To: design team
Subject: kick-off, small six-legged walking robot

Our research group needs a small, untethered six-legged walking robot with a camera and distance sensors. We will build it ourselves for experiments on gait and obstacle avoidance, about 20 a year. Students will assemble, program and repair it.

What it must do:
- Walk and turn on dry, level indoor floors with a friction coefficient up to 0.8, and lift its feet over 4 mm mat edges.
- Stand still without tipping if the gait is stopped between steps.
- Sense obstacles ahead, left and right from 10 to 80 cm.
- Turn the camera at least 40° to each side, with the lens at least 90 mm above the floor.
- Walk for 15 minutes on a charge. Our chargers suit 6 V nickel-metal hydride packs. One switch must cut all power.

Limits:
- It must fit a storage box 210 x 180 x 150 mm in any pose, and weigh no more than 400 g.
- It must survive 10 N upward on any one foot, 10 N rearward on the lens, and a foot caught while its drive pushes at full torque.
- Every joint must be visible while it works, because we film the gait and teach from it.
- A broken leg must be replaceable with hand tools.

It must accept parts that we already stock:
- Infrared rangers: body 29.5 x 13 mm, 13.5 mm deep, two 3.2 mm holes 37 mm apart, 5 V.
- A camera module 24 mm across with two M2 clearance holes 25 mm apart and a 12-way ribbon.
- Our 24-pin behaviour module, pins at 2.54 mm in rows 15.24 mm apart.

Aim for no more than $350 in parts and materials per robot. Any tooling has to pay for itself within one year's robots. Processes and suppliers are open.

---

**What the floor asks of the legs**

I budget 300 g at first; the pieces add up to about 340 g, so I work with 3.3 N. To stop safely between steps, the robot always stands on at least three feet: one middle foot and the two corner feet opposite. The middle foot then carries about half the weight, 1.65 N, and each corner foot about 0.83 N. The harder cases are the 10 N knock and the caught foot.

**Six leg servos, not eighteen**

Three servos per leg would place each foot freely. With horn, a sub-micro servo weighs 6.3 g, so twelve more add 76 g and bring the robot to about 416 g, over the limit. Two per leg stay within the mass, but thirteen servos with the camera's draw 13 x 0.35 = 4.6 A at stall, which asks for a larger supply and more money.

I use one servo per leg and a seventh for the camera, all alike: 0.03 N m steady, 0.08 N m at stall, 6 V. The corner legs only swing, about upright shafts. The middle legs only rock, and tip the body from one tripod to the other. The price is a slow gait in which the feet skid a little.

**Lifting half the robot with a small servo**

A middle leg fixed directly to a horizontal servo shaft at the hip would need 1.65 N x 29 mm = 48 N mm, above the steady 30. So the middle servo stands like its neighbours. A 5 mm crank on its horn pulls a 20 mm ball link, and the link works a 30.8 mm lever on the leg.

The leg's hinge lies 20.6 mm from the centre line and 28 mm above the floor, with the foot 49 mm outboard of it. The weight asks 1.65 x 49 / 30.8 x 5 = 13 N mm of the servo. Floor friction of 0.8 adds 0.8 x 1.65 x 28 / 30.8 x 5 = 6, so 19 of the 30 are used.

Turning the crank 50° moves the foot about 6 mm. The nearest raised corner foot then clears the floor by about 5 mm, 1 mm more than the mat edge before any play.

**Corner legs: reach against torque**

The storage box would allow feet 46 mm outboard of the hips. At friction 0.8 that needs 0.83 x 0.8 x 46 = 31 N mm, too much. The rear feet stand 34 mm out and need 23 N mm. The front feet stand 17.5 mm out, need 12 N mm, and make a stroke of 2 x 17.5 x sin 25° = 15 mm. The rear legs swing less, to match that stroke.

A 10 N knock on a rear foot puts 341 N mm on the hip. Alone, the servo's acetal spline, 3.6 mm at its root with a 1.6 mm screw hole, would see 341 / 4.4 = 77 MPa, beyond its yield of about 65. So a 2.5 mm steel pin under each leg root runs in a cross bar below. Pin and servo bush are about 21 mm apart and share the moment as a couple of 16 N. The bar's bearings are 2.8 mm, so that small errors in hip pitch don't bind.

**A frame that can be seen through**

Moulds can't pay for themselves over 20 robots. Bent aluminium would hide the joints, and polycarbonate chars under the laser. Clear cast acrylic cuts cleanly and needs no tooling beyond jigs, so it serves both the price and the filming. Deck, hip bars and camera base are 3 mm; legs, ribs, pads and brackets are 6 mm. Tenons and two-part acrylic cement join the fixed frame.

The process shapes the parts. Most pieces are flat outlines, with the main inside corners of legs and ribs rounded. Slots and journals accept 6 mm sheet up to 6.6 mm thick. The pieces are annealed before cementing, because acrylic crazes under locked-in stress.

The legs' runs and shins are about 6 mm square. A knock on a middle foot bends the run beside its lever with 10 x 45 = 450 N mm, or 13 MPa. A front foot caught at servo stall sees 80 / 17.5 = 4.6 N, which bends the shin at the knee to 4.6 x 44.5 / 36 = 5.7 MPa. The thinnest sheet, 5.4 mm, and a notch factor of 1.5 raise them to about 21 and 11 MPa, still low against cast acrylic's short-time strength of about 70.

**Holding servos without stressing the acrylic**

Each leg servo stands shaft down on a milled pad. The pad's spigot and peg stand in deck holes reamed in one jig, which sets the hips 81 mm apart. The servo's tower is free in the pad, and two ear screws locate it.

The hip bar screws pull on square nuts in windows in the ribs, so the acrylic there is pressed, not threaded. At 0.07 N m an M2 screw clamps with 0.07 / (0.2 x 0.002) = 175 N.

**Eyes at the nose and sides**

One ranger hangs under the nose and one stands on each side of the deck. The camera turns on an upright servo between two posts at the nose, which puts its lens 108.5 mm up. The nose frame passes through the deck, so one piece carries both servo and ranger.

**Battery, board and leads**

Under the deck the middle hinges leave 2 x (20.6 - 5.5) = 30 mm, too narrow for five AAA cells in a 46 x 53 mm pack. Behind them it would cover the window through which the board's plugs are reached. The pack therefore lies on the deck, with two cable ties, and the board stands over it on 27 mm snap posts.

Seven stalled servos and 0.15 A for the electronics draw 2.6 A. The 3 A fuse and slide switch carry that. A 3 A converter, not yet drawn, is to go under the board and hold the servos to 6 V on a fresh 7.2 V pack, and a separate 5 V regulator feeds the electronics. The regulator loses (7.2 - 5) x 0.15 = 0.33 W, or 13 K on its 40 K/W heat sink.

The behaviour module plugs into a socket beside a 40-pin controller that makes the servo pulses. Servo and ranger plugs are keyed and don't fit each other's sockets. Most leads run back between servos and board posts. Only the camera's ribbon flexes, in an arch above the board.

Servos, horns, ball links, studs, connectors, posts and fasteners are bought.

**Building and mending it**

Pads, ribs and brackets are cemented to the deck first. The leg servos follow, are centred electrically, and get their horns. The corner servos stay a turn loose until the hip bar has lined up the pins. Middle legs, nose servo, rangers, battery and board come next, and the camera last. The deck's rear window, 46 x 44 mm, lets a finger reach the plugs.

A corner leg comes off after the two bar screws and its own two. A middle leg needs one screw and a pull on its ball link. The pack charges in place, from its plug on top of the board.

**Check against the brief**

- Box: met. At worst about 185 long with the camera turned, 156 wide with the rear legs straight out, and 130 high with the middle legs pressed down.
- Mass: met on paper at about 340 g; to be weighed.
- Walking at friction 0.8: at most 23 of 30 N mm with even foot loads. Walking, and turning by sweeping the two sides against each other, are to be tested.
- Mat edge: about 5 mm by geometry against 4; to be tested with play in the joints.
- Standing between steps: three feet always stand; balance to be tested.
- Obstacle sensing: met by three rangers of 10 to 80 cm.
- Camera: met, 45° each way and 108.5 mm up.
- Running time: 0.8 Ah / 2.6 A = 18 minutes with every servo stalled, at rated capacity. Small cells give less at such a current, but walking draws less too; to be tested.
- Pack voltage and single switch: met by 5 x 1.2 = 6 V, and by a slide switch ahead of both supplies.
- Knocks: to be tested. On a middle foot, 10 N asks about 80 N mm of the servo, its stall torque, and a harder knock turns the crank back. On the lens, 10 N bends the pan servo's shaft to about 42 MPa. With the camera turned 45° it also twists that servo with 10 x 23.5 x sin 45° = 166 N mm, twice its stall torque. The plastic gears aren't shown to bear this; their strength must be established, or a slipping horn added, before release.
- Caught foot: 5.7 MPa in the front shin; to be tested.
- Visible joints, leg replacement and stocked parts: met. Each joint can be seen from a side or from the rear with only clear sheet before it, and a leg takes four screws at most. The mounts match: ranger holes 37 mm apart, camera holes 25 mm apart with a 12-way socket, module rows 15.24 mm apart.
- Price: not costed; the parts list must be priced against $350, and the jigs against one year's 20 robots. Laser-cut sheet, one servo type and bought linkage parts serve it.

Some weak spots remain. The short front legs limit the stroke, and I estimate only 6 mm gained per step, about 5 mm/s. At friction 1 the rear hips would reach 28 N mm and have hardly any reserve. The nose servo's screws hold in threads tapped in narrow acrylic posts and must stop at 0.05 N m; their hold under the lens knock is still to be worked out.

design.py (build123d, millimetres) builds the pieces and their assembly, and ends with product, the parts list, where each made piece names the folder of its shop programs. Its other words: bodies: what moves as one, the first standing still; joins: how the copies of a body hold; joints: a tree, each at 0 in the pose drawn; loops: pins that close a linkage; cables: drawn only; order: each copy with the way it comes from, and how far; show: about six seconds of the product at work; in_place: wound, tied or threaded where it sits; yearly: how many are made in a year; spec: the ratings, loads, sizes and flows of such a product; drives: what moves each axis; balances: it walks, flies, swims or balances. Part 1 of 2:

FILE: design.py
"""Small six-legged walker in clear acrylic, with a panning camera and three infrared rangers.

The nose points to -y, so the robot's right side is -x. Four corner legs swing about upright
servo shafts; two middle legs, each worked by a crank and a ball link, rock about fore-and-aft
hinges and shift the weight between tripods.
"""
import math
from collections import namedtuple

from build123d import *


# ---- Stock, screws and fits
THIN, THICK = 3, 6  # cast acrylic sheet
THICK_MOST = 1.1 * THICK  # it is bought to a tenth of its thickness, and every slot and journal takes that
M1_6, M2, M3 = 1.6, 2, 3
M2_FIT, M2_CLEAR, M2_FREE, M2_LOOSE = 2.1, 2.2, 2.4, 3.4  # a hole that locates on its screw; ISO 273 fine and medium; one that lets its piece settle
M3_FIT, M3_CLEAR = 3.1, 3.4
LEAD_IN = 0.4
DRILL_POINT = math.tan(math.radians(31))  # height of a 118 degree point, per mm of radius
TENON_H = 2.8  # ends just short of the deck's other face
SLOT_PLAY = 0.4  # round a tenon, filled by two-part acrylic cement
SLOT_SEAT = 0.1  # a plate is cemented against its slot's front wall, and its holes are measured from that face
SLOT_W = THICK_MOST + 2 * SLOT_SEAT

# ---- Deck
DECK_W, DECK_FRONT, DECK_REAR, DECK_R = 104, -70, 96, 4
DECK_Z = 66
DECK_TOP = DECK_Z + THIN
HIP_X, HIP_PITCH = 40.5, 57
SIDES = {"right": -1, "left": 1}
STATIONS = {"front": -HIP_PITCH, "middle": 0, "rear": HIP_PITCH}
HUB_HOLE, PEG_HOLE = 12.5, 4  # reamed in one jig, for each servo pad's spigot and peg
HUB_NOTCH = 3  # takes the tip of the ear screw beside the hub, where a hole would leave too thin a web
WIRE_SLOT, WIRE_SLOT_Y = (20, 6), -49  # the nose ranger's plug passes here
LEAD_WAY = 6  # open from above in nose frame and deck: the pan servo's lead is laid in with its plug on
WINDOWS = {-11: (38, 42), 45: (46, 44)}  # at y: they lighten the deck, and a finger reaches the plugs through the rear one

# ---- Sub-micro servo, MX-30 / Pico size; z = 0 is the top of case and ears
SERVO_L, SERVO_W, SERVO_H = 22.8, 9.5, 15.5
SERVO_MID = -5.25  # middle of the case, from the shaft
EAR_SPAN, EAR_PITCH, EAR_T, EAR_SLIT = 32, 27.5, 1.5, 1
EAR_HOLES = (SERVO_MID + EAR_PITCH / 2, SERVO_MID - EAR_PITCH / 2)
SEAMS = (-3, -13.5)
TOWER_D, TOWER_H = 9, 5
IDLER_D, IDLER_H, IDLER_X = 5, 3, -5.5
LEAD_PORT, LEAD_PORT_X = (3, 1.4), 2.5
SPLINE_D, SPLINE_ROOT, SPLINE_TEETH, SPLINE_TOP = 4, 3.6, 20, 8.5
BUSH_DEPTH = 2
HORN_HUB, HORN_FOOT, HORN_FACE, HORN_T = 7, 5.6, 10.6, 2
HORN_R, CRANK_R, HORN_TIP = 6.5, 5, 4.4  # radius of the holes in its long and its short arms, width at their place
HORN_HOLES = [(-HORN_R, 0), (HORN_R, 0), (0, -CRANK_R), (0, CRANK_R)]
HORN_SCREW, HORN_SCREW_DEPTH = 1.6, 5

# ---- Servo pads: the tower drops freely into a bore, and a spigot round that bore stands in the deck.
# The two ear screws locate the servo; at a corner hip they are tightened once the hip bar has lined up the pins.
PAD_L, PAD_H, PAD_EYE, PAD_NECK_R = EAR_PITCH + 6, 4.5, 13.5, 3
PAD_BORE, SPIGOT_D = TOWER_D + 0.3, HUB_HOLE - 0.05  # the moulded tower scatters by 0.1
PEG_D, PEG_X = PEG_HOLE - 0.15, -12.5  # clocks the pad
IDLER_ROOM = IDLER_D + 0.6
EAR_Z = DECK_TOP + PAD_H
HORN_Z = EAR_Z - HORN_FACE

# ---- Ribs under the deck, one behind each pair of legs
RIB_Y = 14  # front face, from the hip
RIB_W, RIB_H, LUG_W, LUG_H = 103, 5, 15, 16
RIB_TENON, RIB_TENON_X = 8, 14
LUG_X = (RIB_W - LUG_W) / 2
# Each hip bar screw passes through a ledge of its lug into a square nut, so that the acrylic is only pressed; it is tightened to 0.07 N m
NUT_AF, NUT_T = 4, 1.2  # DIN 562 M2
LEDGE_H, NUT_WINDOW = 5, (NUT_AF + 0.3, 5)  # its sides keep the nut from turning, and its arch keeps it within the screw's reach
NUT_RELIEF = 2  # rounds off the corners beside the nut's seat
NUT_SEAT = LEDGE_H - LUG_H

# ---- Corner hips: the leg's root is screwed to the horn, and a pin under it runs in the hip bar
LEG_W = 6
ROOT_W, ROOT_H, ROOT_FOOT = 19, 12, (-3.5, 4.3)  # the foot's edges, from the hip's axis
ROOT_SEATS = (6, 14)  # of the inboard and the outboard screw, under the horn
RUN_ZS = (46.7, 55)  # where the edges of the leg's upper run leave the root
PILOT_D, PILOT_DEPTH = 3.3, 2  # goes over the head of the horn's screw
PIN_D, PIN_L, PIN_DEPTH = 2.5, 10, 6  # ISO 2338, cemented in
PIN_HOLE, BEARING_D = PIN_D + 0.05, PIN_D + 0.3  # the play takes up what pads, servos and horns are off the bar's pitch
BAR_W, BAR_SHIFT, BAR_ARM, BAR_TAB = 7, 9, 16, 10
BAR_SCREW_Y = RIB_Y + THICK / 2
BAR_Z = DECK_Z - LUG_H - THIN
BAR_WASHER, LARGE_WASHER = (6, 0.5), (9, 0.8)  # DIN 9021 M2 and ISO 7093 M3, captive on the bar and the hinge screws
BAR_SCREW_L, HINGE_SCREW_L = 12, 18
REAR_SWEPT = 23
HIP_SWING = 25

# ---- Legs: inside of the knee (outboard of the hip, over the floor), and the shin's splay
FRONT_KNEE, FRONT_SPLAY = (14.5, 44.5), 0
MIDDLE_KNEE, MIDDLE_SPLAY = (17, 43), 12
REAR_KNEE, REAR_SPLAY = (19, 45), 15
KNEE_IN_R, KNEE_OUT_R, TOE_R = 2, 8, 0.8

# ---- Middle legs: a short arm of the horn pulls, through a ball link, on a leg that is hinged low and far inboard.
# The link holds both balls at every angle of the horn, so the crank's own throw bounds the leg's swing.
BALL_D, BALL_DROP, STUD_NECK, STUD_AF, STUD_COLLAR = 4.75, 4.1, 2.4, 4, 1
STUD_THREAD, LEG_STUD_THREAD, LEG_TAP_DEPTH = 2.5, 6, 7
STUD_KEY, STUD_KEY_DEPTH = 1.5, 2  # hexagon socket in the ball
LINK_L, LINK_EYE, LINK_T, LINK_SHANK, LINK_SEAT = 20, 7.2, 2.6, 2.4, BALL_D + 0.05
LINK_MOUTH = 4.35  # the lips that the ball snaps past
MIDDLE_Y = 7  # middle of the leg's thickness
BALL_Z = HORN_Z - BALL_DROP
STUD_Z = BALL_Z - BALL_DROP
HINGE_X, HINGE_Z = HIP_X - math.sqrt(LINK_L ** 2 - (MIDDLE_Y - CRANK_R) ** 2), 28  # under the leg's ball
HINGE_BOSS, HINGE_BORE, LEVER_W = 11, 6, 8
JOURNAL_D, JOURNAL_L, JOURNAL_ROOT_R = HINGE_BORE - 0.08, THICK_MOST + 0.1, 0.5
SPACER_L = RIB_Y - MIDDLE_Y + JOURNAL_L / 2
CRANK_SWING = 60

# ---- Sharp GP2D12 ranger; z = 0 is its back
RANGER_L, RANGER_H, RANGER_BACK = 29.5, 13, 6.3
RANGER_STEP, RANGER_HOOD = (8.4, 11.5), (7.2, 13.5)  # height and reach
RANGER_PITCH, RANGER_EAR, RANGER_EAR_T, RANGER_HOLE = 37, 7.5, 1.5, 3.2
HOODS = ((-10.7, 7.5), (6.3, 16.3))  # middle and length: emitter, receiver
LENS_XS, RANGER_LENS = (-10.7, 9.5), 5.6
RANGER_TAB, RANGER_NOTCH = (10.1, 5.9, 1.2), (RANGER_H - RANGER_STEP[0]) / 2
RANGER_BOARD_Z = 2  # the face of its board, on which the socket lies
RANGER_SCREW_L, CAPTIVE_WASHER = 8, (6, 0.5)  # the tip ends flush with the bracket
NOSE_RANGER_Z = DECK_Z - RANGER_H / 2 - 0.7  # its case stands clear of the deck
SIDE_RANGER_Y, SIDE_RANGER_Z = 3, 78.5
BRACKET_L, BRACKET_H, BRACKET_FOOT, BRACKET_BAR, BRACKET_TENON = 45, 15, 8, 4, 5

# ---- Nose frame and camera head
NOSE_Y = -63.5
NOSE_W, NOSE_H, NOSE_POST = 48, 12, 5.6
NOSE_GAP = SERVO_L + 0.3
# The pan servo's screws end in the posts. They stand outboard in the ears' holes, one and a half diameters from each post's cut face,
# which leaves a wall of 1.6 there and in the thinnest sheet; they are tightened to 0.05 N m
POST_SCREW_L, POST_WASHER, POST_TAP_DEPTH = 10, (4, 0.3), 9  # the washer is ISO 7089 M1.6
POST_HOLES = [SERVO_MID + side * (NOSE_GAP / 2 + 1.5 * M1_6) for side in (1, -1)]
NOSE_NOTCH = 4.5  # depth of the lead's way
PAN_Z = DECK_TOP + 0.7 + SERVO_H
PAN = 45
BASE_W, BASE_REACH, BASE_BACK = 24, 11, 5
BASE_Z = PAN_Z + HORN_FACE
FRAME_W, FRAME_H, FRAME_R, FRAME_TENON = 31, 21.5, 8, 14
FRAME_WINDOW = (18.5, 7)
CAMERA_Y, CAMERA_Z = NOSE_Y - BASE_REACH, 108.5
CAMERA_D, CAMERA_PITCH, CAMERA_EAR, CAMERA_BOARD_T = 24, 25, 6, 1.2
CAMERA_SOCKET_DROP = 2.5
HOLDER_EAR_T, HOLDER_W, HOLDER_R, HOLDER_H, HOLDER_BOSS_PITCH = 1.3, 17, 2, 4, 20
BARREL_D, BARREL_H = 15, 7.3  # round an M12 x 0.5 lens
RING_D, RING_H, LENS_D = 20, 4, 12

# ---- Battery: five AAA NiMH cells in a sleeve, lying across the deck
CELLS, CELL_PITCH, PACK_W, PACK_H, PACK_Y = 5, 10.6, 46, 11, -4.5
TIE_W, TIE_T, TIE_HEAD, TIE_SLOT = 2.5, 1, (5, 4.7, 3.6), (3, 4)
TIE_YS = (PACK_Y - CELL_PITCH, PACK_Y + CELL_PITCH)

# ---- Main board and its larger parts, in the deck's x and y
BOARD_W, BOARD_FRONT, BOARD_REAR, BOARD_T, BOARD_R = 64, -52, 63, 1.6, 1
SUPPORT_X, SUPPORT_YS = 28, (-32, 23.5)
SUPPORT_D, SUPPORT_H, SUPPORT_HOLE, SUPPORT_BARB, SUPPORT_TIP, SUPPORT_TAP = 6.5, 27, 4, 4.8, 7.5, 8
SUPPORTS = [(s * SUPPORT_X, y) for y in SUPPORT_YS for s in SIDES.values()]
BOARD_Z = DECK_TOP + SUPPORT_H
BOARD_TOP = BOARD_Z + BOARD_T
GRID, DIP_ROWS = 2.54, 15.24  # JEDEC 600 mil dual-in-line
TAIL_D, TAIL_L = 0.5, 3
SOCKET_W, SOCKET_LIFT, SOCKET_TOP = 17.8, 1.2, 4.2
CHIP_L, CHIP_W, CHIP_Z, CHIP_T, CHIP_LEG = 51.5, 13.7, 5, 3.9, 1.4
CHIP_DOT = (1.5, 0.2)  # the moulded dimple over pin 1
STAMP_W, STAMP_Z, STAMP_T = 16.5, 6, 1.2
STAMP_PARTS = ((-5.5, 0, 8, 6, 1.8), (7, 0, 4, 5, 1.6), (-11.5, -2.5, 3, 4, 1.5), (-11.5, 3, 3, 2, 1.2), (12, 2, 2, 5, 1.4))
STAMP_BEAD = (1, 0, 4, 5.5)  # its dipped resonator: place, diameter, height
CONTROLLER_AT, STAMP_AT = (-2, 5.1), (-2, 33)
HEADER_X, HEADER_Y, HEADER_ROWS, HEADER_PITCH, HEADER_PIN = 15.5, 33.5, 4, 5, 0.64  # servo sockets, under the board
SENSOR_PITCH = 6  # ranger sockets, under the stamp module
REGULATOR_AT = (22, 31.5)
TO220_W, TO220_BODY, TO220_TAB, TO220_LIFT, TO220_BACK, TO220_HOLE = 10, (4.5, 9), (1.3, 15.5), 4, 2.5, 16.7
SINK_W, SINK_DEPTH, SINK_H, SINK_T, SINK_LIFT, SINK_CORNER = 15, 5.5, 24, 1, 0.2, 3
REAR_CAP_AT, REAR_CAP_D, REAR_CAP_L, REAR_CAP_PITCH, REAR_CAP_Z = (-5, 57), 10, 28, 34, 8
FRONT_CAP_AT, FRONT_CAP_D, FRONT_CAP_L, FRONT_CAP_PITCH, FRONT_CAP_Z, FRONT_CAP_GAP = (-8, -29), 12.5, 20, 5, 8.3, 3
CAP_LEAD = 0.8
SWITCH_AT, SWITCH_BODY, SWITCH_LEVER, SWITCH_TRAVEL, SWITCH_PITCH = (14.5, 46.5), (12.7, 6.9, 8), (4, 3, 4), 4, 4.7
RIBBON_AT, BATTERY_AT = (-11.5, -47), (28, 16.5)
# Keyed wire connectors, about their row of pins, with the mouth up and the keyway toward -y. first: the end along x at which circuit 1 lies;
# shift: of the housing along y; mouth: its depth; proud: the plug's height above it; hole: in the board
Connector = namedtuple("Connector", "ways pitch first length width height shift mouth proud hole")
RIBBON = Connector(12, 1.25, first=-1, length=16.8, width=3.2, height=4.7, shift=0.45, mouth=3.4, proud=1.5, hole=0.5)  # Molex PicoBlade 53047
POWER = Connector(2, 2.5, first=1, length=7.4, width=5.8, height=7, shift=0.5, mouth=5, proud=7, hole=1)  # JST XH
SENSOR = Connector(3, 2, first=1, length=7.9, width=4.5, height=6, shift=0.55, mouth=4.5, proud=2.5, hole=0.75)  # JST PH
DRIVE = Connector(3, 2.5, first=-1, length=10, width=3.8, height=6, shift=-0.3, mouth=4.5, proud=2.5, hole=0.95)  # JST EH: neither its plug nor a ranger's enters the other's socket
# What each circuit carries, from circuit 1; a ranger's socket on the board is wired as the GP2D12's own (1 Vo, 2 GND, 3 Vcc), and its lead pin to pin
RANGER_CIRCUITS, SERVO_CIRCUITS, PACK_CIRCUITS = ("signal", "ground", "supply"), ("ground", "supply", "signal"), ("ground", "supply")
SHROUD, PLUG_GRIP = 0.6, 0.04
LANCE_WINDOW = (0.6, 0.3, 1.2)  # at the contacts of the ribbon's socket and plugs

ON_FLOOR = (Align.CENTER, Align.CENTER, Align.MIN)
HANGING = (Align.CENTER, Align.CENTER, Align.MAX)
RISING = (Align.CENTER, Align.MIN)
FALLING = (Align.CENTER, Align.MAX)


def row(ways, pitch):
    return [((k - (ways - 1) / 2) * pitch, 0) for k in range(ways)]


def corners_at(sketch, *points):
    """The corners of a sketch that lie at the given points."""
    return [sketch.vertices().sort_by_distance((x, y, 0))[0] for x, y in points]


def tenon(x, width, way=1, y=0):
    """Outline of a tenon with a lead-in, standing on the edge at y; way is 1 up or -1 down."""
    half, tip = width / 2, y + way * TENON_H
    rim = [(half, y), (half, tip - way * LEAD_IN), (half - LEAD_IN, tip)]
    return [(x + u, v) for u, v in rim + [(-u, v) for u, v in reversed(rim)]][::way]


def blind_hole(d, depth):
    """What a twist drill takes out, from z = 0 downward."""
    with BuildPart() as hole:
        with BuildSketch(Plane.XZ):
            Polygon((0, 0), (0, -depth - d / 2 * DRILL_POINT), (d / 2, -depth), (d / 2, 0), align=None)
        revolve(axis=Axis.Z)
    return hole.part


# ================================================================ acrylic pieces
HIPS = [(s * HIP_X, y) for y in STATIONS.values() for s in SIDES.values()]
PADS = [(x, y - ear) for x, y in HIPS for ear in EAR_HOLES]
FAR_EARS = [(x, y - EAR_HOLES[1]) for x, y in HIPS]
PEGS = [(x, y - PEG_X) for x, y in HIPS]
NOSE_FACE = NOSE_Y - THICK / 2
BRACKET_TENON_X = BRACKET_L / 2 - BRACKET_FOOT + BRACKET_TENON / 2
NOSE_TONGUE = NOSE_GAP + 2 * NOSE_POST


def deck_blank(hub):
    with BuildSketch() as outline:
        with Locations((0, (DECK_FRONT + DECK_REAR) / 2)):
            RectangleRounded(DECK_W, DECK_REAR - DECK_FRONT, DECK_R)
        with Locations(*[(s * RIB_TENON_X, y + RIB_Y - SLOT_SEAT) for s in (-1, 1) for y in STATIONS.values()]):
            Rectangle(RIB_TENON + SLOT_PLAY, SLOT_W, align=RISING, mode=Mode.SUBTRACT)
        with Locations((SERVO_MID, NOSE_FACE - SLOT_SEAT)):
            Rectangle(NOSE_TONGUE + SLOT_PLAY, SLOT_W, align=RISING, mode=Mode.SUBTRACT)
        with Locations((LEAD_PORT_X, NOSE_Y)):
            Rectangle(LEAD_WAY, WIRE_SLOT_Y - NOSE_Y, align=RISING, mode=Mode.SUBTRACT)
        with Locations(*[(s * DECK_W / 2, SIDE_RANGER_Y + k * BRACKET_TENON_X) for s in (-1, 1) for k in (-1, 1)]):
            Rectangle(2 * THICK + SLOT_PLAY, BRACKET_TENON + SLOT_PLAY, mode=Mode.SUBTRACT)
        with Locations(*[(s * (PACK_W + TIE_SLOT[0]) / 2, y) for s in (-1, 1) for y in TIE_YS]):
            RectangleRounded(*TIE_SLOT, 0.5, mode=Mode.SUBTRACT)
        with Locations((0, WIRE_SLOT_Y)):
            SlotOverall(*WIRE_SLOT, mode=Mode.SUBTRACT)
        for y, size in WINDOWS.items():
            with Locations((0, y)):
                RectangleRounded(*size, DECK_R, mode=Mode.SUBTRACT)
        with Locations(*SUPPORTS):
            Circle(M3_CLEAR / 2, mode=Mode.SUBTRACT)
        with Locations(*HIPS):
            Circle(hub / 2, mode=Mode.SUBTRACT)
            SlotCenterPoint((0, -EAR_HOLES[0] / 2), (0, -EAR_HOLES[0]), HUB_NOTCH, mode=Mode.SUBTRACT)
    return outline.sketch


def make_deck():
    blank = deck_blank(HUB_HOLE)
    with BuildPart() as deck:
        extrude(blank, amount=THIN, dir=(0, 0, 1))
        with Locations(*[(x, y, THIN) for x, y in HIPS]):
            CounterSinkHole(HUB_HOLE / 2, HUB_HOLE / 2 + LEAD_IN, counter_sink_angle=90)
        with Locations(*[(x, y, THIN) for x, y in PEGS]):
            CounterSinkHole(PEG_HOLE / 2, PEG_HOLE / 2 + LEAD_IN, counter_sink_angle=90)
        with Locations(*[(x, y, THIN) for x, y in FAR_EARS]):
            Hole(M2_FREE / 2)  # room for the ear screws' tips
    return deck.part


def servo_pad_blank(bore):
    with BuildSketch() as outline:
        with Locations((SERVO_MID, 0)):
            RectangleRounded(PAD_L, SERVO_W, TOE_R)
        Circle(PAD_EYE / 2)
        fillet(corners_at(outline, *[(u * PAD_EYE / 2, v * SERVO_W / 2) for u in (-1, 1) for v in (-1, 1)]), PAD_NECK_R)
        Circle(bore / 2, mode=Mode.SUBTRACT)
        SlotCenterPoint((IDLER_X / 2, 0), (IDLER_X, 0), IDLER_ROOM, mode=Mode.SUBTRACT)
    return outline.sketch


def make_servo_pad():
    """Lies like its servo: z = 0 is the seat of the ears, and spigot and peg point to the deck."""
    blank = servo_pad_blank(PAD_BORE)
    with BuildPart() as pad:
        extrude(blank, amount=THICK, dir=(0, 0, 1))
        with BuildSketch(Plane.XY.offset(PAD_H)):
            Rectangle(2 * PAD_L, 2 * PAD_EYE)
            Circle(SPIGOT_D / 2, mode=Mode.SUBTRACT)
            with Locations((PEG_X, 0)):
                Circle(PEG_D / 2, mode=Mode.SUBTRACT)
        extrude(amount=THICK - PAD_H, mode=Mode.SUBTRACT)
        with Locations(Plane((0, 0, 0), z_dir=(0, 0, -1))):
            CounterSinkHole(PAD_BORE / 2, PAD_BORE / 2 + LEAD_IN, counter_sink_angle=90)
        with Locations(*[(x, 0, PAD_H) for x in EAR_HOLES]):
            Hole(M2 / 2)
    return pad.part


def rib_outline():
    with BuildSketch() as outline:
        Rectangle(RIB_W, LUG_H, align=FALLING)
        with Locations((0, -RIB_H)):
            Rectangle(RIB_W - 2 * LUG_W, LUG_H, align=FALLING, mode=Mode.SUBTRACT)
        fillet(outline.vertices().group_by(Axis.Y)[1], THICK / 2)
        fillet(outline.vertices().group_by(Axis.Y)[0], TOE_R)
        for side in (-1, 1):
            Polygon(*tenon(side * RIB_TENON_X, RIB_TENON), align=None)
    return outline.sketch


def make_rib():
    """Its two lugs carry a hip bar, and each has an arched window for the nut."""
    plain, (width, height) = rib_outline(), NUT_WINDOW
    with BuildPart() as rib:
        with BuildSketch():
            add(plain)
            with Locations((-LUG_X, NUT_SEAT), (LUG_X, NUT_SEAT)):
                Rectangle(width, height - width / 2, align=RISING, mode=Mode.SUBTRACT)
                with Locations((0, height - width / 2)):
                    Circle(width / 2, mode=Mode.SUBTRACT)
                with Locations(*row(2, NUT_AF + NUT_RELIEF)):
                    Circle(NUT_RELIEF / 2, mode=Mode.SUBTRACT)
        extrude(amount=THICK)
        with Locations(*[Plane((side * LUG_X, -LUG_H, THICK / 2), z_dir=(0, -1, 0)) for side in (-1, 1)]):
            Hole(M2_CLEAR / 2, LEDGE_H + NUT_T)  # centred on the sheet as it comes
    return rib.part


def make_middle_rib():
    """Two hangers between its lugs carry the middle legs' hinges."""
    plain, hinges = rib_outline(), [(side * HINGE_X, HINGE_Z - DECK_Z) for side in (-1, 1)]
    with BuildPart() as rib:
        with BuildSketch() as outline:
            add(plain)
            with Locations(*hinges):
                Circle(HINGE_BOSS / 2)
                Rectangle(HINGE_BOSS, DECK_Z - HINGE_Z, align=RISING)
            fillet(corners_at(outline, *[(x + side * HINGE_BOSS / 2, -RIB_H) for x, _ in hinges for side in (-1, 1)]), THICK / 2)
        extrude(amount=THICK)
        with Locations(*[(x, y, THICK) for x, y in hinges]):
            Hole(M3 / 2)
    return rib.part


def make_hip_bar():
    """Steadies the pins under both legs of a pair, and shares the legs' leverage with the servos' bushes."""
    fork = HIP_X - BAR_ARM
    with BuildPart() as bar:
        with BuildSketch():
            SlotCenterPoint((0, BAR_SHIFT), (fork, BAR_SHIFT), BAR_W)
            for side in (-1, 1):
                root, eye, tab = Vector(side * fork, BAR_SHIFT), Vector(side * HIP_X, 0), Vector(side * LUG_X, BAR_SCREW_Y)
                Polygon(*[root, eye, tab][::side], align=None)
                for end in (eye, tab):
                    SlotCenterPoint((root + end) / 2, end, BAR_W)
                with Locations(tab):
                    Circle(BAR_TAB / 2)
        extrude(amount=THIN)
        with Locations((-HIP_X, 0, THIN), (HIP_X, 0, THIN)):
            CounterSinkHole(BEARING_D / 2, BEARING_D / 2 + LEAD_IN, counter_sink_angle=90)
        with Locations((-LUG_X, BAR_SCREW_Y, THIN), (LUG_X, BAR_SCREW_Y, THIN)):
            Hole(M2_LOOSE / 2)  # the bar settles on the pins before it is tightened
    return bar.part


def leg_outline(root_z, under, over, knee, splay):
    """Upper run and shin, about a point of the root at root_z. under: where the run's lower edge leaves the root; over: the root's corners from the upper edge on."""
    lean, inner = math.radians(splay), (knee[0], knee[1] - root_z)
    heel = (inner[0] + knee[1] * math.tan(lean), -root_z)
    toe = (heel[0] + LEG_W / math.cos(lean), -root_z)
    fall = math.atan2(under[1] - inner[1], inner[0] - under[0])
    mitre, toward = LEG_W / math.cos((math.pi / 2 - lean - fall) / 2), (math.pi / 2 - fall + lean) / 2
    outer = (inner[0] + mitre * math.cos(toward), inner[1] + mitre * math.sin(toward))
    with BuildSketch() as outline:
        Polygon(under, inner, heel, toe, outer, *over, align=None)
        fillet(corners_at(outline, inner), KNEE_IN_R)
        fillet(corners_at(outline, outer), KNEE_OUT_R)
        fillet(corners_at(outline, heel, toe), TOE_R)
    return outline.sketch


def corner_leg(knee, splay):
    """About the middle of the root's top edge, which lies on the horn."""
    half, (inboard, outboard), (short, long) = ROOT_W / 2, ROOT_FOOT, ROOT_SEATS
    under, armpit = [(half, z - HORN_Z) for z in RUN_ZS]
    steps = [(-half, -short), (inboard, -short), (inboard, -ROOT_H), (outboard, -ROOT_H), (outboard, -long), (half, -long)]
    plain = leg_outline(HORN_Z, under, [armpit, (half, 0), (-half, 0), *steps], knee, splay)
    pilot, pin_hole = blind_hole(PILOT_D, PILOT_DEPTH), blind_hole(PIN_HOLE, PIN_DEPTH)
    with BuildPart() as leg:
        with BuildSketch() as outline:
            add(plain)
            fillet(corners_at(outline, armpit), THICK / 2)
            fillet(corners_at(outline, under, *steps[:4], steps[-1]), TOE_R)
        extrude(amount=THICK)
        with Locations(Plane((0, 0, THICK / 2), z_dir=(0, 1, 0))):
            add(pilot, mode=Mode.SUBTRACT)
        with Locations(*[Plane((side * HORN_R, -seat, THICK / 2), z_dir=(0, -1, 0)) for side, seat in zip((-1, 1), ROOT_SEATS)]):
            Hole(M2_FIT / 2)
        with Locations(Plane((0, -ROOT_H, THICK / 2), z_dir=(0, -1, 0))):
            add(pin_hole, mode=Mode.SUBTRACT)
    return leg.part


def make_front_leg():
    return corner_leg(FRONT_KNEE, FRONT_SPLAY)


def make_rear_leg():
    return corner_leg(REAR_KNEE, REAR_SPLAY)


LEVER_H = STUD_Z - HINGE_Z


def make_middle_leg():
    """About its hinge: a lever rises to the ball stud, and from there the leg runs out under the crank."""
    half, knee = LEVER_W / 2, (HIP_X - HINGE_X + MIDDLE_KNEE[0], MIDDLE_KNEE[1])
    under, shoulder = (half, LEVER_H - LEG_W), (-half, LEVER_H)
    plain = leg_outline(HINGE_Z, under, [(half, LEVER_H), shoulder, (-half, 0), (half, 0)], knee, MIDDLE_SPLAY)
    with BuildPart() as leg:
        with BuildSketch() as outline:
            add(plain)
            Circle(HINGE_BOSS / 2)
            fillet(corners_at(outline, under), THICK / 2)
            fillet(corners_at(outline, shoulder), TOE_R)
        extrude(amount=THICK)
        with Locations(Plane.XY.offset(THICK), Plane((0, 0, 0), z_dir=(0, 0, -1))):  # a lead-in on each face, as the right leg is the left one turned round
            CounterSinkHole(HINGE_BORE / 2, HINGE_BORE / 2 + LEAD_IN, counter_sink_angle=90)
        with Locations(Plane((0, LEVER_H, THICK / 2), z_dir=(0, 1, 0))):
            Hole(M2 / 2, LEG_TAP_DEPTH)
    return leg.part


def make_hinge_spacer():
    """An acetal stub axle: its collar is screwed against the rib at z = 0, and the leg turns on its journal."""
    collar = SPACER_L - JOURNAL_L
    with BuildPart() as spacer:
        with BuildSketch(Plane.XZ) as section:
            Rectangle(HINGE_BOSS / 2, collar, align=(Align.MIN, Align.MIN))
            Rectangle(JOURNAL_D / 2, SPACER_L, align=(Align.MIN, Align.MIN))
            fillet(corners_at(section, (JOURNAL_D / 2, collar)), JOURNAL_ROOT_R)
            chamfer(corners_at(section, (JOURNAL_D / 2, SPACER_L), (HINGE_BOSS / 2, collar)), LEAD_IN)
        revolve(axis=Axis.Z)
        with Locations((0, 0, SPACER_L)):
            Hole(M3_FIT / 2)
    return spacer.part


def make_side_bracket():
    with BuildPart() as bracket:
        with BuildSketch() as outline:
            Rectangle(BRACKET_L, BRACKET_H, align=RISING)
            Rectangle(BRACKET_L - 2 * BRACKET_FOOT, BRACKET_H - BRACKET_BAR, align=RISING, mode=Mode.SUBTRACT)
            fillet(outline.vertices().group_by(Axis.Y)[1], THICK / 2)
            for side in (-1, 1):
                Polygon(*tenon(side * BRACKET_TENON_X, BRACKET_TENON, -1), align=None)
        extrude(amount=THICK)
        with Locations(*[(side * RANGER_PITCH / 2, SIDE_RANGER_Z - DECK_TOP, THICK) for side in (-1, 1)]):
            Hole(M3 / 2)
    return bracket.part


NOSE_TOP = PAN_Z - EAR_T - DECK_Z


def make_nose_frame():
    """Passes up through the deck: the pan servo sits on its posts, the nose ranger hangs on its apron."""
    with BuildPart() as frame:
        with BuildSketch() as outline:
            Rectangle(NOSE_W, NOSE_H, align=FALLING)
            fillet(outline.vertices().group_by(Axis.Y)[0], TOE_R)
            with Locations((SERVO_MID, 0)):
                Rectangle(NOSE_TONGUE, NOSE_TOP, align=RISING)
            chamfer(outline.vertices().group_by(Axis.Y)[-1], LEAD_IN)
            with Locations((SERVO_MID, THIN)):
                Rectangle(NOSE_GAP, NOSE_TOP, align=RISING, mode=Mode.SUBTRACT)
            with Locations((LEAD_PORT_X, THIN)):
                SlotOverall(2 * NOSE_NOTCH, LEAD_WAY, rotation=90, mode=Mode.SUBTRACT)
        extrude(amount=THICK)
        with Locations(*[(side * RANGER_PITCH / 2, NOSE_RANGER_Z - DECK_Z, THICK) for side in (-1, 1)]):
            Hole(M3 / 2)
        with Locations(*[Plane((x, NOSE_TOP, THICK / 2), z_dir=(0, 1, 0)) for x in POST_HOLES]):
            Hole(M1_6 / 2, POST_TAP_DEPTH)
    return frame.part


def make_camera_base():
    with BuildPart() as base:
        with BuildSketch() as outline:
            with Locations((0, BASE_BACK)):
                Rectangle(BASE_W, BASE_BACK + BASE_REACH, align=FALLING)
            fillet(outline.vertices().group_by(Axis.Y)[-1], BASE_BACK)
            with Locations((0, -BASE_REACH)):
                Rectangle(FRAME_TENON + SLOT_PLAY, 2 * THICK + SLOT_PLAY, mode=Mode.SUBTRACT)
        extrude(amount=THIN)
        with Locations((0, 0, THIN)):
            Hole(PILOT_D / 2)
            with Locations((-HORN_R, 0), (HORN_R, 0)):
                Hole(M2_CLEAR / 2)
    return base.part


LENS_H = CAMERA_Z - BASE_Z - THIN


def make_camera_frame():
    with BuildPart() as frame:
        with BuildSketch() as outline:
            Rectangle(FRAME_W, FRAME_H, align=RISING)
            fillet(outline.vertices().group_by(Axis.Y)[-1], FRAME_R)
            Polygon(*tenon(0, FRAME_TENON, -1), align=None)
            with Locations((0, LENS_H - CAMERA_SOCKET_DROP)):
                RectangleRounded(*FRAME_WINDOW, 1.5, mode=Mode.SUBTRACT)
        extrude(amount=THICK)
        with Locations(*[(side * CAMERA_PITCH / 2, LENS_H, THICK) for side in (-1, 1)]):
            Hole(M2 / 2)
    return frame.part


# ================================================================ main board
def dip_pins(count):
    """Pins of a dual-in-line package in the order of their numbers, about its middle."""
    xs = [(k - (count / 2 - 1) / 2) * GRID for k in range(count // 2)]
    return [(x, -DIP_ROWS / 2) for x in xs] + [(x, DIP_ROWS / 2) for x in reversed(xs)]


def circuits(kind):
    """Pins of a wire connector in the order of their circuit numbers."""
    return row(kind.ways, -kind.first * kind.pitch)


# What plugs into the servo sockets of each side and into the ranger sockets, from the front
PORTS = {"right": ["front servo", "middle servo", "pan servo", "rear servo"], "left": ["front servo", "middle servo", "rear servo", "spare"]}
RANGERS = [("left", "nose ranger"), ("left", "side ranger"), ("right", "side ranger")]
SERVOS = [(side, port) for side in SIDES for port in PORTS[side]]

# Parts that are drawn as pieces of their own: place, turn, pins in the order of their numbers, and the holes' size
SOLDERED = {
    "Controller": (CONTROLLER_AT, 0, dip_pins(40), 0.8),
    "Stamp": (STAMP_AT, -90, dip_pins(24), 0.8),
    **{(side, port): ((SIDES[side] * HEADER_X, HEADER_Y + y), 90 + 90 * SIDES[side], circuits(DRIVE), DRIVE.hole)  # ground, the first pin, is outboard
       for side in SIDES for port, (y, _) in zip(PORTS[side], row(HEADER_ROWS, HEADER_PITCH))},
    **{port: ((STAMP_AT[0], HEADER_Y + y), 0, circuits(SENSOR), SENSOR.hole) for port, (y, _) in zip(RANGERS, row(len(RANGERS), SENSOR_PITCH))},
    "Regulator": (REGULATOR_AT, -90, row(3, GRID), 1.1),
    "Rear capacitor": (REAR_CAP_AT, 0, row(2, REAR_CAP_PITCH), 1.1),
    "Front capacitor": (FRONT_CAP_AT, 180, row(2, FRONT_CAP_PITCH), 1.1),
    "Switch": (SWITCH_AT, 0, row(3, SWITCH_PITCH), 1.6),
    "Ribbon socket": (RIBBON_AT, 0, circuits(RIBBON), RIBBON.hole),
    "Battery socket": (BATTERY_AT, 90, circuits(POWER), POWER.hole),
}


def pin_places(part):
    """Where the pins of a soldered part lie on the board."""
    at, turn, pins, _ = SOLDERED[part]
    return [tuple(Vector(*at) + Vector(*pin).rotate(Axis.Z, turn))[:2] for pin in pins]


def make_main_board():
    with BuildPart() as board:
        with BuildSketch():
            with Locations((0, (BOARD_FRONT + BOARD_REAR) / 2)):
                RectangleRounded(BOARD_W, BOARD_REAR - BOARD_FRONT, BOARD_R)
            with Locations(*SUPPORTS):
                Circle(SUPPORT_HOLE / 2, mode=Mode.SUBTRACT)
            for part, (*_, hole) in SOLDERED.items():
                with Locations(*pin_places(part)):
                    Circle(hole / 2, mode=Mode.SUBTRACT)
        extrude(amount=BOARD_T)
    return board.part


def dip_contacts(count, top):
    """Turned socket contacts, with their tails through the board and the part's legs up to top."""
    with BuildPart() as contacts:
        with Locations(*dip_pins(count)):
            with Locations((0, 0, -TAIL_L)):
                Cylinder(TAIL_D / 2, TAIL_L + top, align=ON_FLOOR)
            Cylinder(0.7, SOCKET_TOP + 0.3, align=ON_FLOOR)
    return contacts.part


def dip_socket(count):
    with BuildPart() as socket:
        with BuildSketch(Plane.XY.offset(SOCKET_LIFT)):
            Rectangle(count / 2 * GRID, SOCKET_W)
            Rectangle((count / 2 - 2) * GRID, SOCKET_W - 3 * GRID, mode=Mode.SUBTRACT)
            with Locations(*dip_pins(count)):
                Circle(0.7, mode=Mode.SUBTRACT)
        extrude(amount=SOCKET_TOP - SOCKET_LIFT)
    return socket.part


def lead_roots():
    """The ends of the chip's lead frame, which lie in its body."""
    with BuildPart() as roots:
        with Locations(*[(x, math.copysign(CHIP_W / 2, y), CHIP_Z + CHIP_T / 2) for x, y in dip_pins(40)]):
            Box(CHIP_LEG, 1.5, TAIL_D)
    return roots.part


def make_controller():
    roots = lead_roots()
    with BuildPart() as chip:
        with Locations((0, 0, CHIP_Z)):
            Box(CHIP_L, CHIP_W, CHIP_T, align=ON_FLOOR)
        chamfer(chip.edges().group_by(Axis.Z)[-1], 0.4)
        with Locations((-CHIP_L / 2, 0, CHIP_Z + CHIP_T)):
            Hole(1.5, 0.8)  # the notch at pin 1
        with Locations((dip_pins(40)[0][0], -CHIP_W / 4, CHIP_Z + CHIP_T)):
            Hole(CHIP_DOT[0] / 2, CHIP_DOT[1])
        add(roots, mode=Mode.SUBTRACT)
    return chip.part


def make_controller_socket():
    return dip_socket(40)


def make_controller_pins():
    reach = (DIP_ROWS + TAIL_D - CHIP_W) / 2
    contacts, roots = dip_contacts(40, CHIP_Z + 1), lead_roots()
    with BuildPart() as pins:
        add([contacts, roots])
        with Locations(*[(x, math.copysign((CHIP_W + reach) / 2, y), CHIP_Z + 0.5) for x, y in dip_pins(40)]):
            Box(CHIP_LEG, reach, CHIP_T / 2, align=ON_FLOOR)
    return pins.part


def make_stamp_module():
    with BuildPart() as module:
        with BuildSketch(Plane.XY.offset(STAMP_Z)):
            Rectangle(12 * GRID, STAMP_W + 0.5)
            with Locations(*dip_pins(24)):
                Circle(TAIL_D / 2, mode=Mode.SUBTRACT)
        extrude(amount=STAMP_T)
    return module.part


def make_stamp_chips():
    with BuildPart() as chips:
        for x, y, length, width, height in STAMP_PARTS:
            with Locations((x, y, STAMP_Z + STAMP_T)):
                Box(length, width, height, align=ON_FLOOR)
    return chips.part


def make_stamp_bead():
    x, y, diameter, height = STAMP_BEAD
    with BuildPart() as bead:
        with Locations((x, y, STAMP_Z + STAMP_T)):
            Cylinder(diameter / 2, height, align=ON_FLOOR)
        fillet(bead.edges().group_by(Axis.Z)[-1], diameter / 2 - 0.3)
    return bead.part


def make_stamp_socket():
    return dip_socket(24)


def make_stamp_pins():
    contacts = dip_contacts(24, STAMP_Z + STAMP_T)
    with BuildPart() as pins:
        add(contacts)
        with Locations(*[(x, y, STAMP_Z + STAMP_T) for x, y in dip_pins(24)]):
            Box(1.5, 1.7, 0.5, align=ON_FLOOR)
    return pins.part


def make_regulator():
    with BuildPart() as body:
        with Locations((0, TO220_BACK - TO220_TAB[0], TO220_LIFT)):
            Box(TO220_W, TO220_BODY[0] - TO220_TAB[0], TO220_BODY[1], align=(Align.CENTER, Align.MAX, Align.MIN))
    return body.part


def make_regulator_tab():
    with BuildPart() as metal:
        with Locations((0, TO220_BACK, TO220_LIFT)):
            Box(TO220_W, *TO220_TAB, align=(Align.CENTER, Align.MAX, Align.MIN))
        with Locations(Plane((0, TO220_BACK, TO220_HOLE), z_dir=(0, 1, 0))):
            Hole(M3_CLEAR / 2)
        with Locations(*row(3, GRID)):
            Box(1.3, TAIL_D, TO220_LIFT, align=ON_FLOOR)
            Box(0.8, TAIL_D, TAIL_L, align=HANGING)
    return metal.part


def make_heat_sink():
    with BuildPart() as sink:
        with BuildSketch(Plane.XY.offset(SINK_LIFT)) as channel:
            with Locations((0, TO220_BACK + SINK_T)):
                Rectangle(SINK_W, SINK_DEPTH, align=FALLING)
            fillet(channel.vertices().group_by(Axis.Y)[-1], SINK_T)
            with Locations((0, TO220_BACK)):
                Rectangle(SINK_W - 2 * SINK_T, SINK_DEPTH, align=FALLING, mode=Mode.SUBTRACT)
        extrude(amount=SINK_H)
        chamfer(sink.edges().filter_by(Axis.X).group_by(Axis.Z)[-1].group_by(Axis.Y)[0], SINK_CORNER)
        with Locations(Plane((0, TO220_BACK + SINK_T, TO220_HOLE), z_dir=(0, 1, 0))):
            Hole(M3_CLEAR / 2)
    return sink.part


def can(plane, diameter, length):
    """An electrolytic capacitor's sleeved can, with its rolled bead, from a plane along its normal."""
    with BuildPart() as part:
        with BuildSketch(plane):
            Circle(diameter / 2)
        extrude(amount=length)
        fillet(part.edges().filter_by(GeomType.CIRCLE), 1)
        with Locations(plane.offset(3)):
            Torus(diameter / 2 + 0.4, 0.8, mode=Mode.SUBTRACT)
    return part.part


def bent_leads(paths):
    """Leads that rise through the board and bend over into a can."""
    with BuildPart() as leads:
        for foot, knee, end in paths:
            with BuildLine() as path:
                FilletPolyline((*foot, -TAIL_L), knee, end, radius=1.2)
            with BuildSketch(Plane((*foot, -TAIL_L))):
                Circle(CAP_LEAD / 2)
            sweep(path=path.wire())
    return leads.part


def make_rear_capacitor():
    return can(Plane((-REAR_CAP_L / 2, 0, REAR_CAP_Z), z_dir=(1, 0, 0)), REAR_CAP_D, REAR_CAP_L)


def make_rear_capacitor_leads():
    return bent_leads([((x, y), (x, y, REAR_CAP_Z), (math.copysign(REAR_CAP_L / 2, x), y, REAR_CAP_Z)) for x, y in row(2, REAR_CAP_PITCH)])


def make_front_capacitor():
    return can(Plane((0, -FRONT_CAP_GAP, FRONT_CAP_Z), z_dir=(0, -1, 0)), FRONT_CAP_D, FRONT_CAP_L)


def make_front_capacitor_leads():
    return bent_leads([((x, y), (x, y, FRONT_CAP_Z), (x, -FRONT_CAP_GAP, FRONT_CAP_Z)) for x, y in row(2, FRONT_CAP_PITCH)])


def make_switch():
    with BuildPart() as body:
        Box(*SWITCH_BODY, align=ON_FLOOR)
        with Locations((0, 0, SWITCH_BODY[2])):
            Box(SWITCH_LEVER[0] + SWITCH_TRAVEL + 0.2, SWITCH_LEVER[1] + 0.2, 1, align=HANGING, mode=Mode.SUBTRACT)
        with Locations(*row(3, SWITCH_PITCH)):
            Box(1.2, 0.4, TAIL_L, align=HANGING)
    return body.part


def make_switch_lever():
    with BuildPart() as lever:
        with Locations((SWITCH_TRAVEL / 2, 0, SWITCH_BODY[2] - 0.95)):
            Box(*SWITCH_LEVER[:2], SWITCH_LEVER[2] + 0.95, align=ON_FLOOR)
    return lever.part


def wire_socket(kind, tail=0):
    with BuildPart() as socket:
        with Locations((0, kind.shift, kind.height)):
            Box(kind.length, kind.width, kind.height, align=HANGING)
            Box(kind.length - 2 * SHROUD, kind.width - 2 * SHROUD, kind.mouth, align=HANGING, mode=Mode.SUBTRACT)
            with Locations((0, -kind.width / 2)):
                Box(kind.pitch, 2 * SHROUD, kind.mouth, align=HANGING, mode=Mode.SUBTRACT)  # keyway
        if tail:
            with Locations(*circuits(kind)):
                Box(kind.pitch / 4, kind.pitch / 4, tail, align=HANGING)
    return socket.part


def wire_plug(kind):
    with BuildPart() as plug:
        with Locations((0, kind.shift, kind.height)):
            Box(kind.length, kind.width, kind.proud, align=ON_FLOOR)
            Box(kind.length - 2 * SHROUD, kind.width - 2 * SHROUD + PLUG_GRIP, kind.mouth - 0.2, align=HANGING)
            with Locations((0, (SHROUD - kind.width) / 2)):
                Box(kind.pitch - 0.2, SHROUD, kind.mouth - 0.2, align=HANGING)  # key
    return plug.part


def make_header():
    plain = wire_socket(DRIVE)
    with BuildPart() as socket:
        add(plain)
        with Locations(*circuits(DRIVE)):
            Box(HEADER_PIN - PLUG_GRIP, HEADER_PIN - PLUG_GRIP, DRIVE.height, align=ON_FLOOR, mode=Mode.SUBTRACT)
    return socket.part


def make_header_pins():
    with BuildPart() as pins:
        with Locations(*[(x, y, -TAIL_L) for x, y in circuits(DRIVE)]):
            Box(HEADER_PIN, HEADER_PIN, TAIL_L + DRIVE.height - 1, align=ON_FLOOR)
    return pins.part


def make_lead_plug():
    plain = wire_plug(DRIVE)
    with BuildPart() as plug:
        add(plain)
        with Locations(*circuits(DRIVE)):
            Box(HEADER_PIN, HEADER_PIN, DRIVE.height, align=ON_FLOOR, mode=Mode.SUBTRACT)
    return plug.part


def make_sensor_socket():
    return wire_socket(SENSOR, TAIL_L)


def with_lance_windows(plain, z):
    """A housing of the ribbon's, with a row of windows from z upward in its keyed face."""
    with BuildPart() as housing:
        add(plain)
        with Locations(*[(x, RIBBON.shift - RIBBON.width / 2, z) for x, _ in circuits(RIBBON) if abs(x) > RIBBON.pitch]):
            Box(*LANCE_WINDOW, align=(Align.CENTER, Align.MIN, Align.MIN), mode=Mode.SUBTRACT)
    return housing.part


def make_ribbon_socket():
    return with_lance_windows(wire_socket(RIBBON, TAIL_L), RIBBON.height - RIBBON.mouth)


def make_ribbon_plug():
    return with_lance_windows(wire_plug(RIBBON), RIBBON.height + RIBBON.proud - LANCE_WINDOW[2])


def make_battery_socket():
    return wire_socket(POWER, TAIL_L)


def make_battery_plug():
    return wire_plug(POWER)


def make_board_support():
    neck, barb = SUPPORT_H + BOARD_T + 0.1, SUPPORT_BARB / 2
    with BuildPart() as support:
        with BuildSketch(Plane.XZ):
            Polygon((0, 0), (SUPPORT_D / 2, 0), (SUPPORT_D / 2, SUPPORT_H), (SUPPORT_HOLE / 2 - 0.05, SUPPORT_H), (SUPPORT_HOLE / 2 - 0.05, neck),
                    (barb, neck), (barb - 0.5, neck + SUPPORT_TIP - 2), (1.2, neck + SUPPORT_TIP), (0, neck + SUPPORT_TIP), align=None)
        revolve(axis=Axis.Z)
        with Locations((0, 0, SUPPORT_H - SUPPORT_TIP)):
            Box(SUPPORT_D, 1.4, 3 * SUPPORT_TIP, align=ON_FLOOR, mode=Mode.SUBTRACT)  # lets the barbs spring in
        Cylinder(M3 / 2, SUPPORT_TAP, align=ON_FLOOR, mode=Mode.SUBTRACT)
    return support.part


# ================================================================ servo
def spline_outline(play=0.0):
    radii = (SPLINE_D / 2 + play, SPLINE_ROOT / 2 + play)
    return [(radii[k % 2] * math.cos(k * math.pi / SPLINE_TEETH), radii[k % 2] * math.sin(k * math.pi / SPLINE_TEETH)) for k in range(2 * SPLINE_TEETH)]


def make_servo():
    with BuildPart() as case:
        with BuildSketch():
            with Locations((SERVO_MID, 0)):
                RectangleRounded(SERVO_L, SERVO_W, 0.8)
        extrude(amount=-SERVO_H)
        fillet(case.edges().group_by(Axis.Z)[0], 0.5)
        with BuildSketch(*[Plane.XY.offset(z) for z in SEAMS]):  # between gear cap, body and floor
            with Locations((SERVO_MID, 0)):
                Rectangle(SERVO_L + 1, SERVO_W + 1)
                RectangleRounded(SERVO_L - 0.3, SERVO_W - 0.3, 0.7, mode=Mode.SUBTRACT)
        extrude(amount=0.2, mode=Mode.SUBTRACT)
        with BuildSketch():
            with Locations((SERVO_MID, 0)):
                RectangleRounded(EAR_SPAN, SERVO_W, 1)
            with Locations(*[(x, 0) for x in EAR_HOLES]):
                Circle(M2_CLEAR / 2, mode=Mode.SUBTRACT)
            with Locations(*[(SERVO_MID + x, y) for x, y in row(2, EAR_SPAN)]):
                Rectangle(EAR_SPAN - EAR_PITCH, EAR_SLIT, mode=Mode.SUBTRACT)  # from each hole to the ear's end
        extrude(amount=-EAR_T)
        Cylinder(TOWER_D / 2, TOWER_H, align=ON_FLOOR)
        chamfer(case.edges().group_by(Axis.Z)[-1], LEAD_IN)
        with Locations((IDLER_X, 0, 0)):
            Cylinder(IDLER_D / 2, IDLER_H, align=ON_FLOOR)
        with Locations((0, 0, TOWER_H)):
            Hole(SPLINE_D / 2 + 0.05, BUSH_DEPTH)
        with Locations((LEAD_PORT_X, 0, -SERVO_H)):
            Box(*LEAD_PORT, 1.5, align=ON_FLOOR, mode=Mode.SUBTRACT)
    return case.part


def make_servo_output():
    with BuildPart() as output:
        with Locations((0, 0, TOWER_H - BUSH_DEPTH)):
            Cylinder(SPLINE_D / 2, BUSH_DEPTH + 0.3, align=ON_FLOOR)
        with BuildSketch(Plane.XY.offset(SPLINE_TOP)):
            Polygon(*spline_outline(), align=None)
        extrude(amount=TOWER_H - SPLINE_TOP)
        with Locations((0, 0, SPLINE_TOP)):
            Hole(HORN_SCREW / 2, HORN_SCREW_DEPTH)
    return output.part


def make_servo_horn():
    with BuildPart() as horn:
        with Locations((0, 0, HORN_FOOT)):
            Cylinder(HORN_HUB / 2, HORN_FACE - HORN_FOOT, align=ON_FLOOR)
        with BuildSketch(Plane.XY.offset(HORN_FACE)):
            root, tip = HORN_HUB / 2 - 0.1, HORN_TIP / 2
            Polygon((HORN_R, tip), (0, root), (-HORN_R, tip), (-HORN_R, -tip), (0, -root), (HORN_R, -tip), align=None)
            Rectangle(HORN_TIP, 2 * CRANK_R)
            with Locations(*HORN_HOLES):
                Circle(tip)
                Circle(M2 / 2, mode=Mode.SUBTRACT)
        extrude(amount=-HORN_T)
        with BuildSketch(Plane.XY.offset(SPLINE_TOP)):
            Polygon(*spline_outline(0.01), align=None)
        extrude(amount=HORN_FOOT - SPLINE_TOP, mode=Mode.SUBTRACT)
        with Locations((0, 0, HORN_FACE)):
            Hole(HORN_SCREW / 2 + 0.1)
    return horn.part

# ================================================================ rangers, camera, battery
def make_ranger():
    with BuildPart() as ranger:
        with BuildSketch():
            SlotCenterToCenter(RANGER_PITCH, RANGER_EAR)
            with Locations(*row(2, RANGER_PITCH)):
                Circle(RANGER_HOLE / 2, mode=Mode.SUBTRACT)
        extrude(amount=RANGER_EAR_T)
        Box(RANGER_L, RANGER_H, RANGER_BACK, align=ON_FLOOR)
        Box(RANGER_L, *RANGER_STEP, align=ON_FLOOR)
        for x, length in HOODS:
            with Locations((x, 0, RANGER_HOOD[1])):
                Box(length, RANGER_HOOD[0], RANGER_HOOD[1] - RANGER_STEP[1], align=HANGING)
                Box(length - 1.2, RANGER_HOOD[0] - 1.2, RANGER_HOOD[1] - RANGER_STEP[1], align=HANGING, mode=Mode.SUBTRACT)
        with Locations((sum(LENS_XS) / 2 - 4, 0, RANGER_STEP[1])):
            Hole(1.3, 1)
        with Locations((0, -RANGER_H / 2, RANGER_BOARD_Z)):
            Box(*RANGER_TAB, align=(Align.CENTER, Align.MAX, Align.MAX))  # the board's tongue behind the socket
            Box(RANGER_TAB[0], RANGER_NOTCH, RANGER_BACK, align=(Align.CENTER, Align.MIN, Align.MIN), mode=Mode.SUBTRACT)  # the case is open over the socket's pins
    return ranger.part


def make_ranger_lenses():
    with BuildPart() as lenses:
        with Locations(*[(x, 0, RANGER_STEP[1]) for x in LENS_XS]):
            Cylinder(RANGER_LENS / 2, 1.6, align=ON_FLOOR)
        fillet(lenses.edges().group_by(Axis.Z)[-1], 1.4)
    return lenses.part


def make_ranger_socket():
    return wire_socket(SENSOR, RANGER_NOTCH)


def make_ranger_plug():
    return wire_plug(SENSOR)


def camera_outline(diameter):
    with BuildSketch() as outline:
        Circle(diameter / 2)
        SlotCenterToCenter(CAMERA_PITCH, CAMERA_EAR)
        with Locations(*row(2, CAMERA_PITCH)):
            Circle(M2_CLEAR / 2, mode=Mode.SUBTRACT)
    return outline.sketch


def make_camera_board():
    outline = camera_outline(CAMERA_D)
    with BuildPart() as board:
        extrude(outline, amount=CAMERA_BOARD_T)
    return board.part


def make_lens_holder():
    outline = camera_outline(CAMERA_D - 1)
    with BuildPart() as holder:
        extrude(outline, amount=HOLDER_EAR_T)
        with BuildSketch():
            RectangleRounded(HOLDER_W, HOLDER_W, HOLDER_R)  # the box over the sensor
        extrude(amount=HOLDER_H)
        Cylinder(BARREL_D / 2, BARREL_H, align=ON_FLOOR)
        Cylinder(LENS_D / 2, BARREL_H + RING_H - 0.5, align=ON_FLOOR)
        with Locations(*[(0, side * HOLDER_BOSS_PITCH / 2, 0) for side in (-1, 1)]):
            Cylinder(2, BARREL_H - 1, align=ON_FLOOR)  # bosses of the holder's own screws
        with Locations((0, 0, BARREL_H + RING_H - 0.5)):
            CounterSinkHole(2, LENS_D / 2 - 1, 3, counter_sink_angle=140)
    return holder.part


def make_lens_ring():
    with BuildPart() as ring:
        with BuildSketch(Plane.XY.offset(BARREL_H)):
            Circle(RING_D / 2)
            Circle(LENS_D / 2 + 0.02, mode=Mode.SUBTRACT)
        extrude(amount=RING_H)
        fillet(ring.edges().group_by(Axis.Z)[-1].sort_by(SortBy.RADIUS)[-1], 1.5)
    return ring.part


def make_lens():
    with BuildPart() as lens:
        with Locations((0, 0, BARREL_H + RING_H - 3.5)):
            Cylinder(2, 2, align=ON_FLOOR)
        fillet(lens.edges().group_by(Axis.Z)[-1], 0.8)
    return lens.part


def make_camera_socket():
    return wire_socket(RIBBON)


def make_battery():
    with BuildPart() as pack:
        with BuildSketch(Plane.YZ):
            with Locations((0, PACK_H / 2)):
                Rectangle((CELLS - 1) * CELL_PITCH, PACK_H - 2)
                with Locations(*row(CELLS, CELL_PITCH)):
                    Circle(PACK_H / 2)
        extrude(amount=PACK_W / 2, both=True)
    return pack.part


def make_cable_tie():
    inside = THIN + PACK_H
    with BuildPart() as tie:
        with BuildSketch(Plane.XZ):
            with Locations((0, inside / 2)):
                RectangleRounded(PACK_W + 2 * TIE_T, inside + 2 * TIE_T, TIE_T)
                Rectangle(PACK_W, inside, mode=Mode.SUBTRACT)
        extrude(amount=TIE_W / 2, both=True)
        with Locations((0, 0, inside)):
            Box(*TIE_HEAD, align=ON_FLOOR)
    return tie.part


# ================================================================ fasteners
PAN_HEADS = {1.6: (3.2, 1.3), 2: (4, 1.6), 3: (5.6, 2.4)}  # ISO 7045


def pan_screw(d, length):
    head, high = PAN_HEADS[d]
    with BuildPart() as screw:
        Cylinder(head / 2, high, align=ON_FLOOR)
        fillet(screw.edges().group_by(Axis.Z)[-1], high / 2)
        with Locations((0, 0, high)):
            Box(head / 2, head / 8, high / 2, align=HANGING, mode=Mode.SUBTRACT)
            Box(head / 8, head / 2, high / 2, align=HANGING, mode=Mode.SUBTRACT)
        Cylinder(d / 2, length, align=HANGING)
    return screw.part


def make_horn_screw():
    return pan_screw(HORN_SCREW, 6)


def make_long_leg_screw():
    return pan_screw(M2, ROOT_SEATS[1] + HORN_T)


def make_base_screw():
    return pan_screw(M2, 5)


def make_screw_m2():
    return pan_screw(M2, 8)


def make_support_screw():
    return pan_screw(M3, 10)


def washer_screw(d, length, washer):
    """A pan head screw with a captive washer; z = 0 is under the washer."""
    plain = pan_screw(d, length)
    with BuildPart() as screw:
        with Locations((0, 0, washer[1])):
            add(plain)
        Cylinder(washer[0] / 2, washer[1], align=ON_FLOOR)
    return screw.part


def make_ranger_screw():
    return washer_screw(M3, RANGER_SCREW_L, CAPTIVE_WASHER)


def make_bar_screw():
    return washer_screw(M2, BAR_SCREW_L, BAR_WASHER)


def make_bar_nut():
    with BuildPart() as nut:
        with BuildSketch():
            Rectangle(NUT_AF, NUT_AF)
            Circle(M2 / 2, mode=Mode.SUBTRACT)
        extrude(amount=NUT_T)
    return nut.part


def make_pan_servo_screw():
    return washer_screw(M1_6, POST_SCREW_L, POST_WASHER)


def make_hinge_screw():
    return washer_screw(M3, HINGE_SCREW_L, LARGE_WASHER)


def make_sink_screw():
    return pan_screw(M3, 6)


def make_sink_nut():
    with BuildPart() as nut:
        with BuildSketch():
            RegularPolygon(5.5 / 2, 6, major_radius=False)  # ISO 4032 M3
            Circle(M3 / 2, mode=Mode.SUBTRACT)
        extrude(amount=2.4)
    return nut.part


def make_hip_pin():
    with BuildPart() as pin:
        Cylinder(PIN_D / 2, PIN_L, align=ON_FLOOR)
        chamfer(pin.edges().filter_by(GeomType.CIRCLE), PIN_D / 10)
    return pin.part


def ball_stud(thread_length):
    with BuildPart() as stud:
        with BuildSketch():
            RegularPolygon(STUD_AF / 2, 6, major_radius=False)
        extrude(amount=STUD_COLLAR)
        Cylinder(STUD_NECK / 2, BALL_DROP, align=ON_FLOOR)
        with Locations((0, 0, BALL_DROP)):
            Sphere(BALL_D / 2)
        Cylinder(M2 / 2, thread_length, align=HANGING)
        with BuildSketch(Plane.XY.offset(BALL_DROP + BALL_D / 2)):
            RegularPolygon(STUD_KEY / 2, 6, major_radius=False)
        extrude(amount=-STUD_KEY_DEPTH, mode=Mode.SUBTRACT)
    return stud.part


def make_ball_stud():
    return ball_stud(STUD_THREAD)


def make_leg_stud():
    return ball_stud(LEG_STUD_THREAD)


def make_ball_link():
    """From the middle of one eye along x to the other; each eye springs over its ball."""
    with BuildPart() as link:
        Box(LINK_L, LINK_SHANK, LINK_SHANK, align=(Align.MIN, Align.CENTER, Align.CENTER))
        with Locations((0, 0), (LINK_L, 0)):
            Cylinder(LINK_EYE / 2, LINK_T)
            Sphere(LINK_SEAT / 2, mode=Mode.SUBTRACT)
        with Locations(*[Plane((x, 0, side * LINK_T / 2), z_dir=(0, 0, side)) for x in (0, LINK_L) for side in (-1, 1)]):
            CounterSinkHole(LINK_MOUTH / 2, LINK_MOUTH / 2 + 0.1, counter_sink_angle=90)
    return link.part


# ================================================================ places
FACING_FRONT, FACING_REAR, FACING_DOWN = Rot(90, 0, 0), Rot(0, 0, 180) * Rot(90, 0, 0), Rot(180, 0, 0)


def upright(x, y, z, side=1):
    """A 6 mm plate that stands across the robot with its front face at y; side -1 turns it round."""
    return Pos(x, y + THICK, z) * FACING_FRONT if side > 0 else Pos(x, y, z) * FACING_REAR


def on_board(part, under=False):
    at, turn, *_ = SOLDERED[part]
    return Pos(*at, BOARD_Z) * Rot(0, 0, turn) * FACING_DOWN if under else Pos(*at, BOARD_TOP) * Rot(0, 0, turn)


def facing_out(x, y, z, side):
    """Looks out of one side, with its own y upward."""
    return Pos(x, y, z) * Rot(0, 0, 90 * side) * FACING_FRONT


LEGS = [(row_name, side_name) for row_name in STATIONS for side_name in SIDES]
SWEPT = {"front": 0, "middle": 0, "rear": REAR_SWEPT}
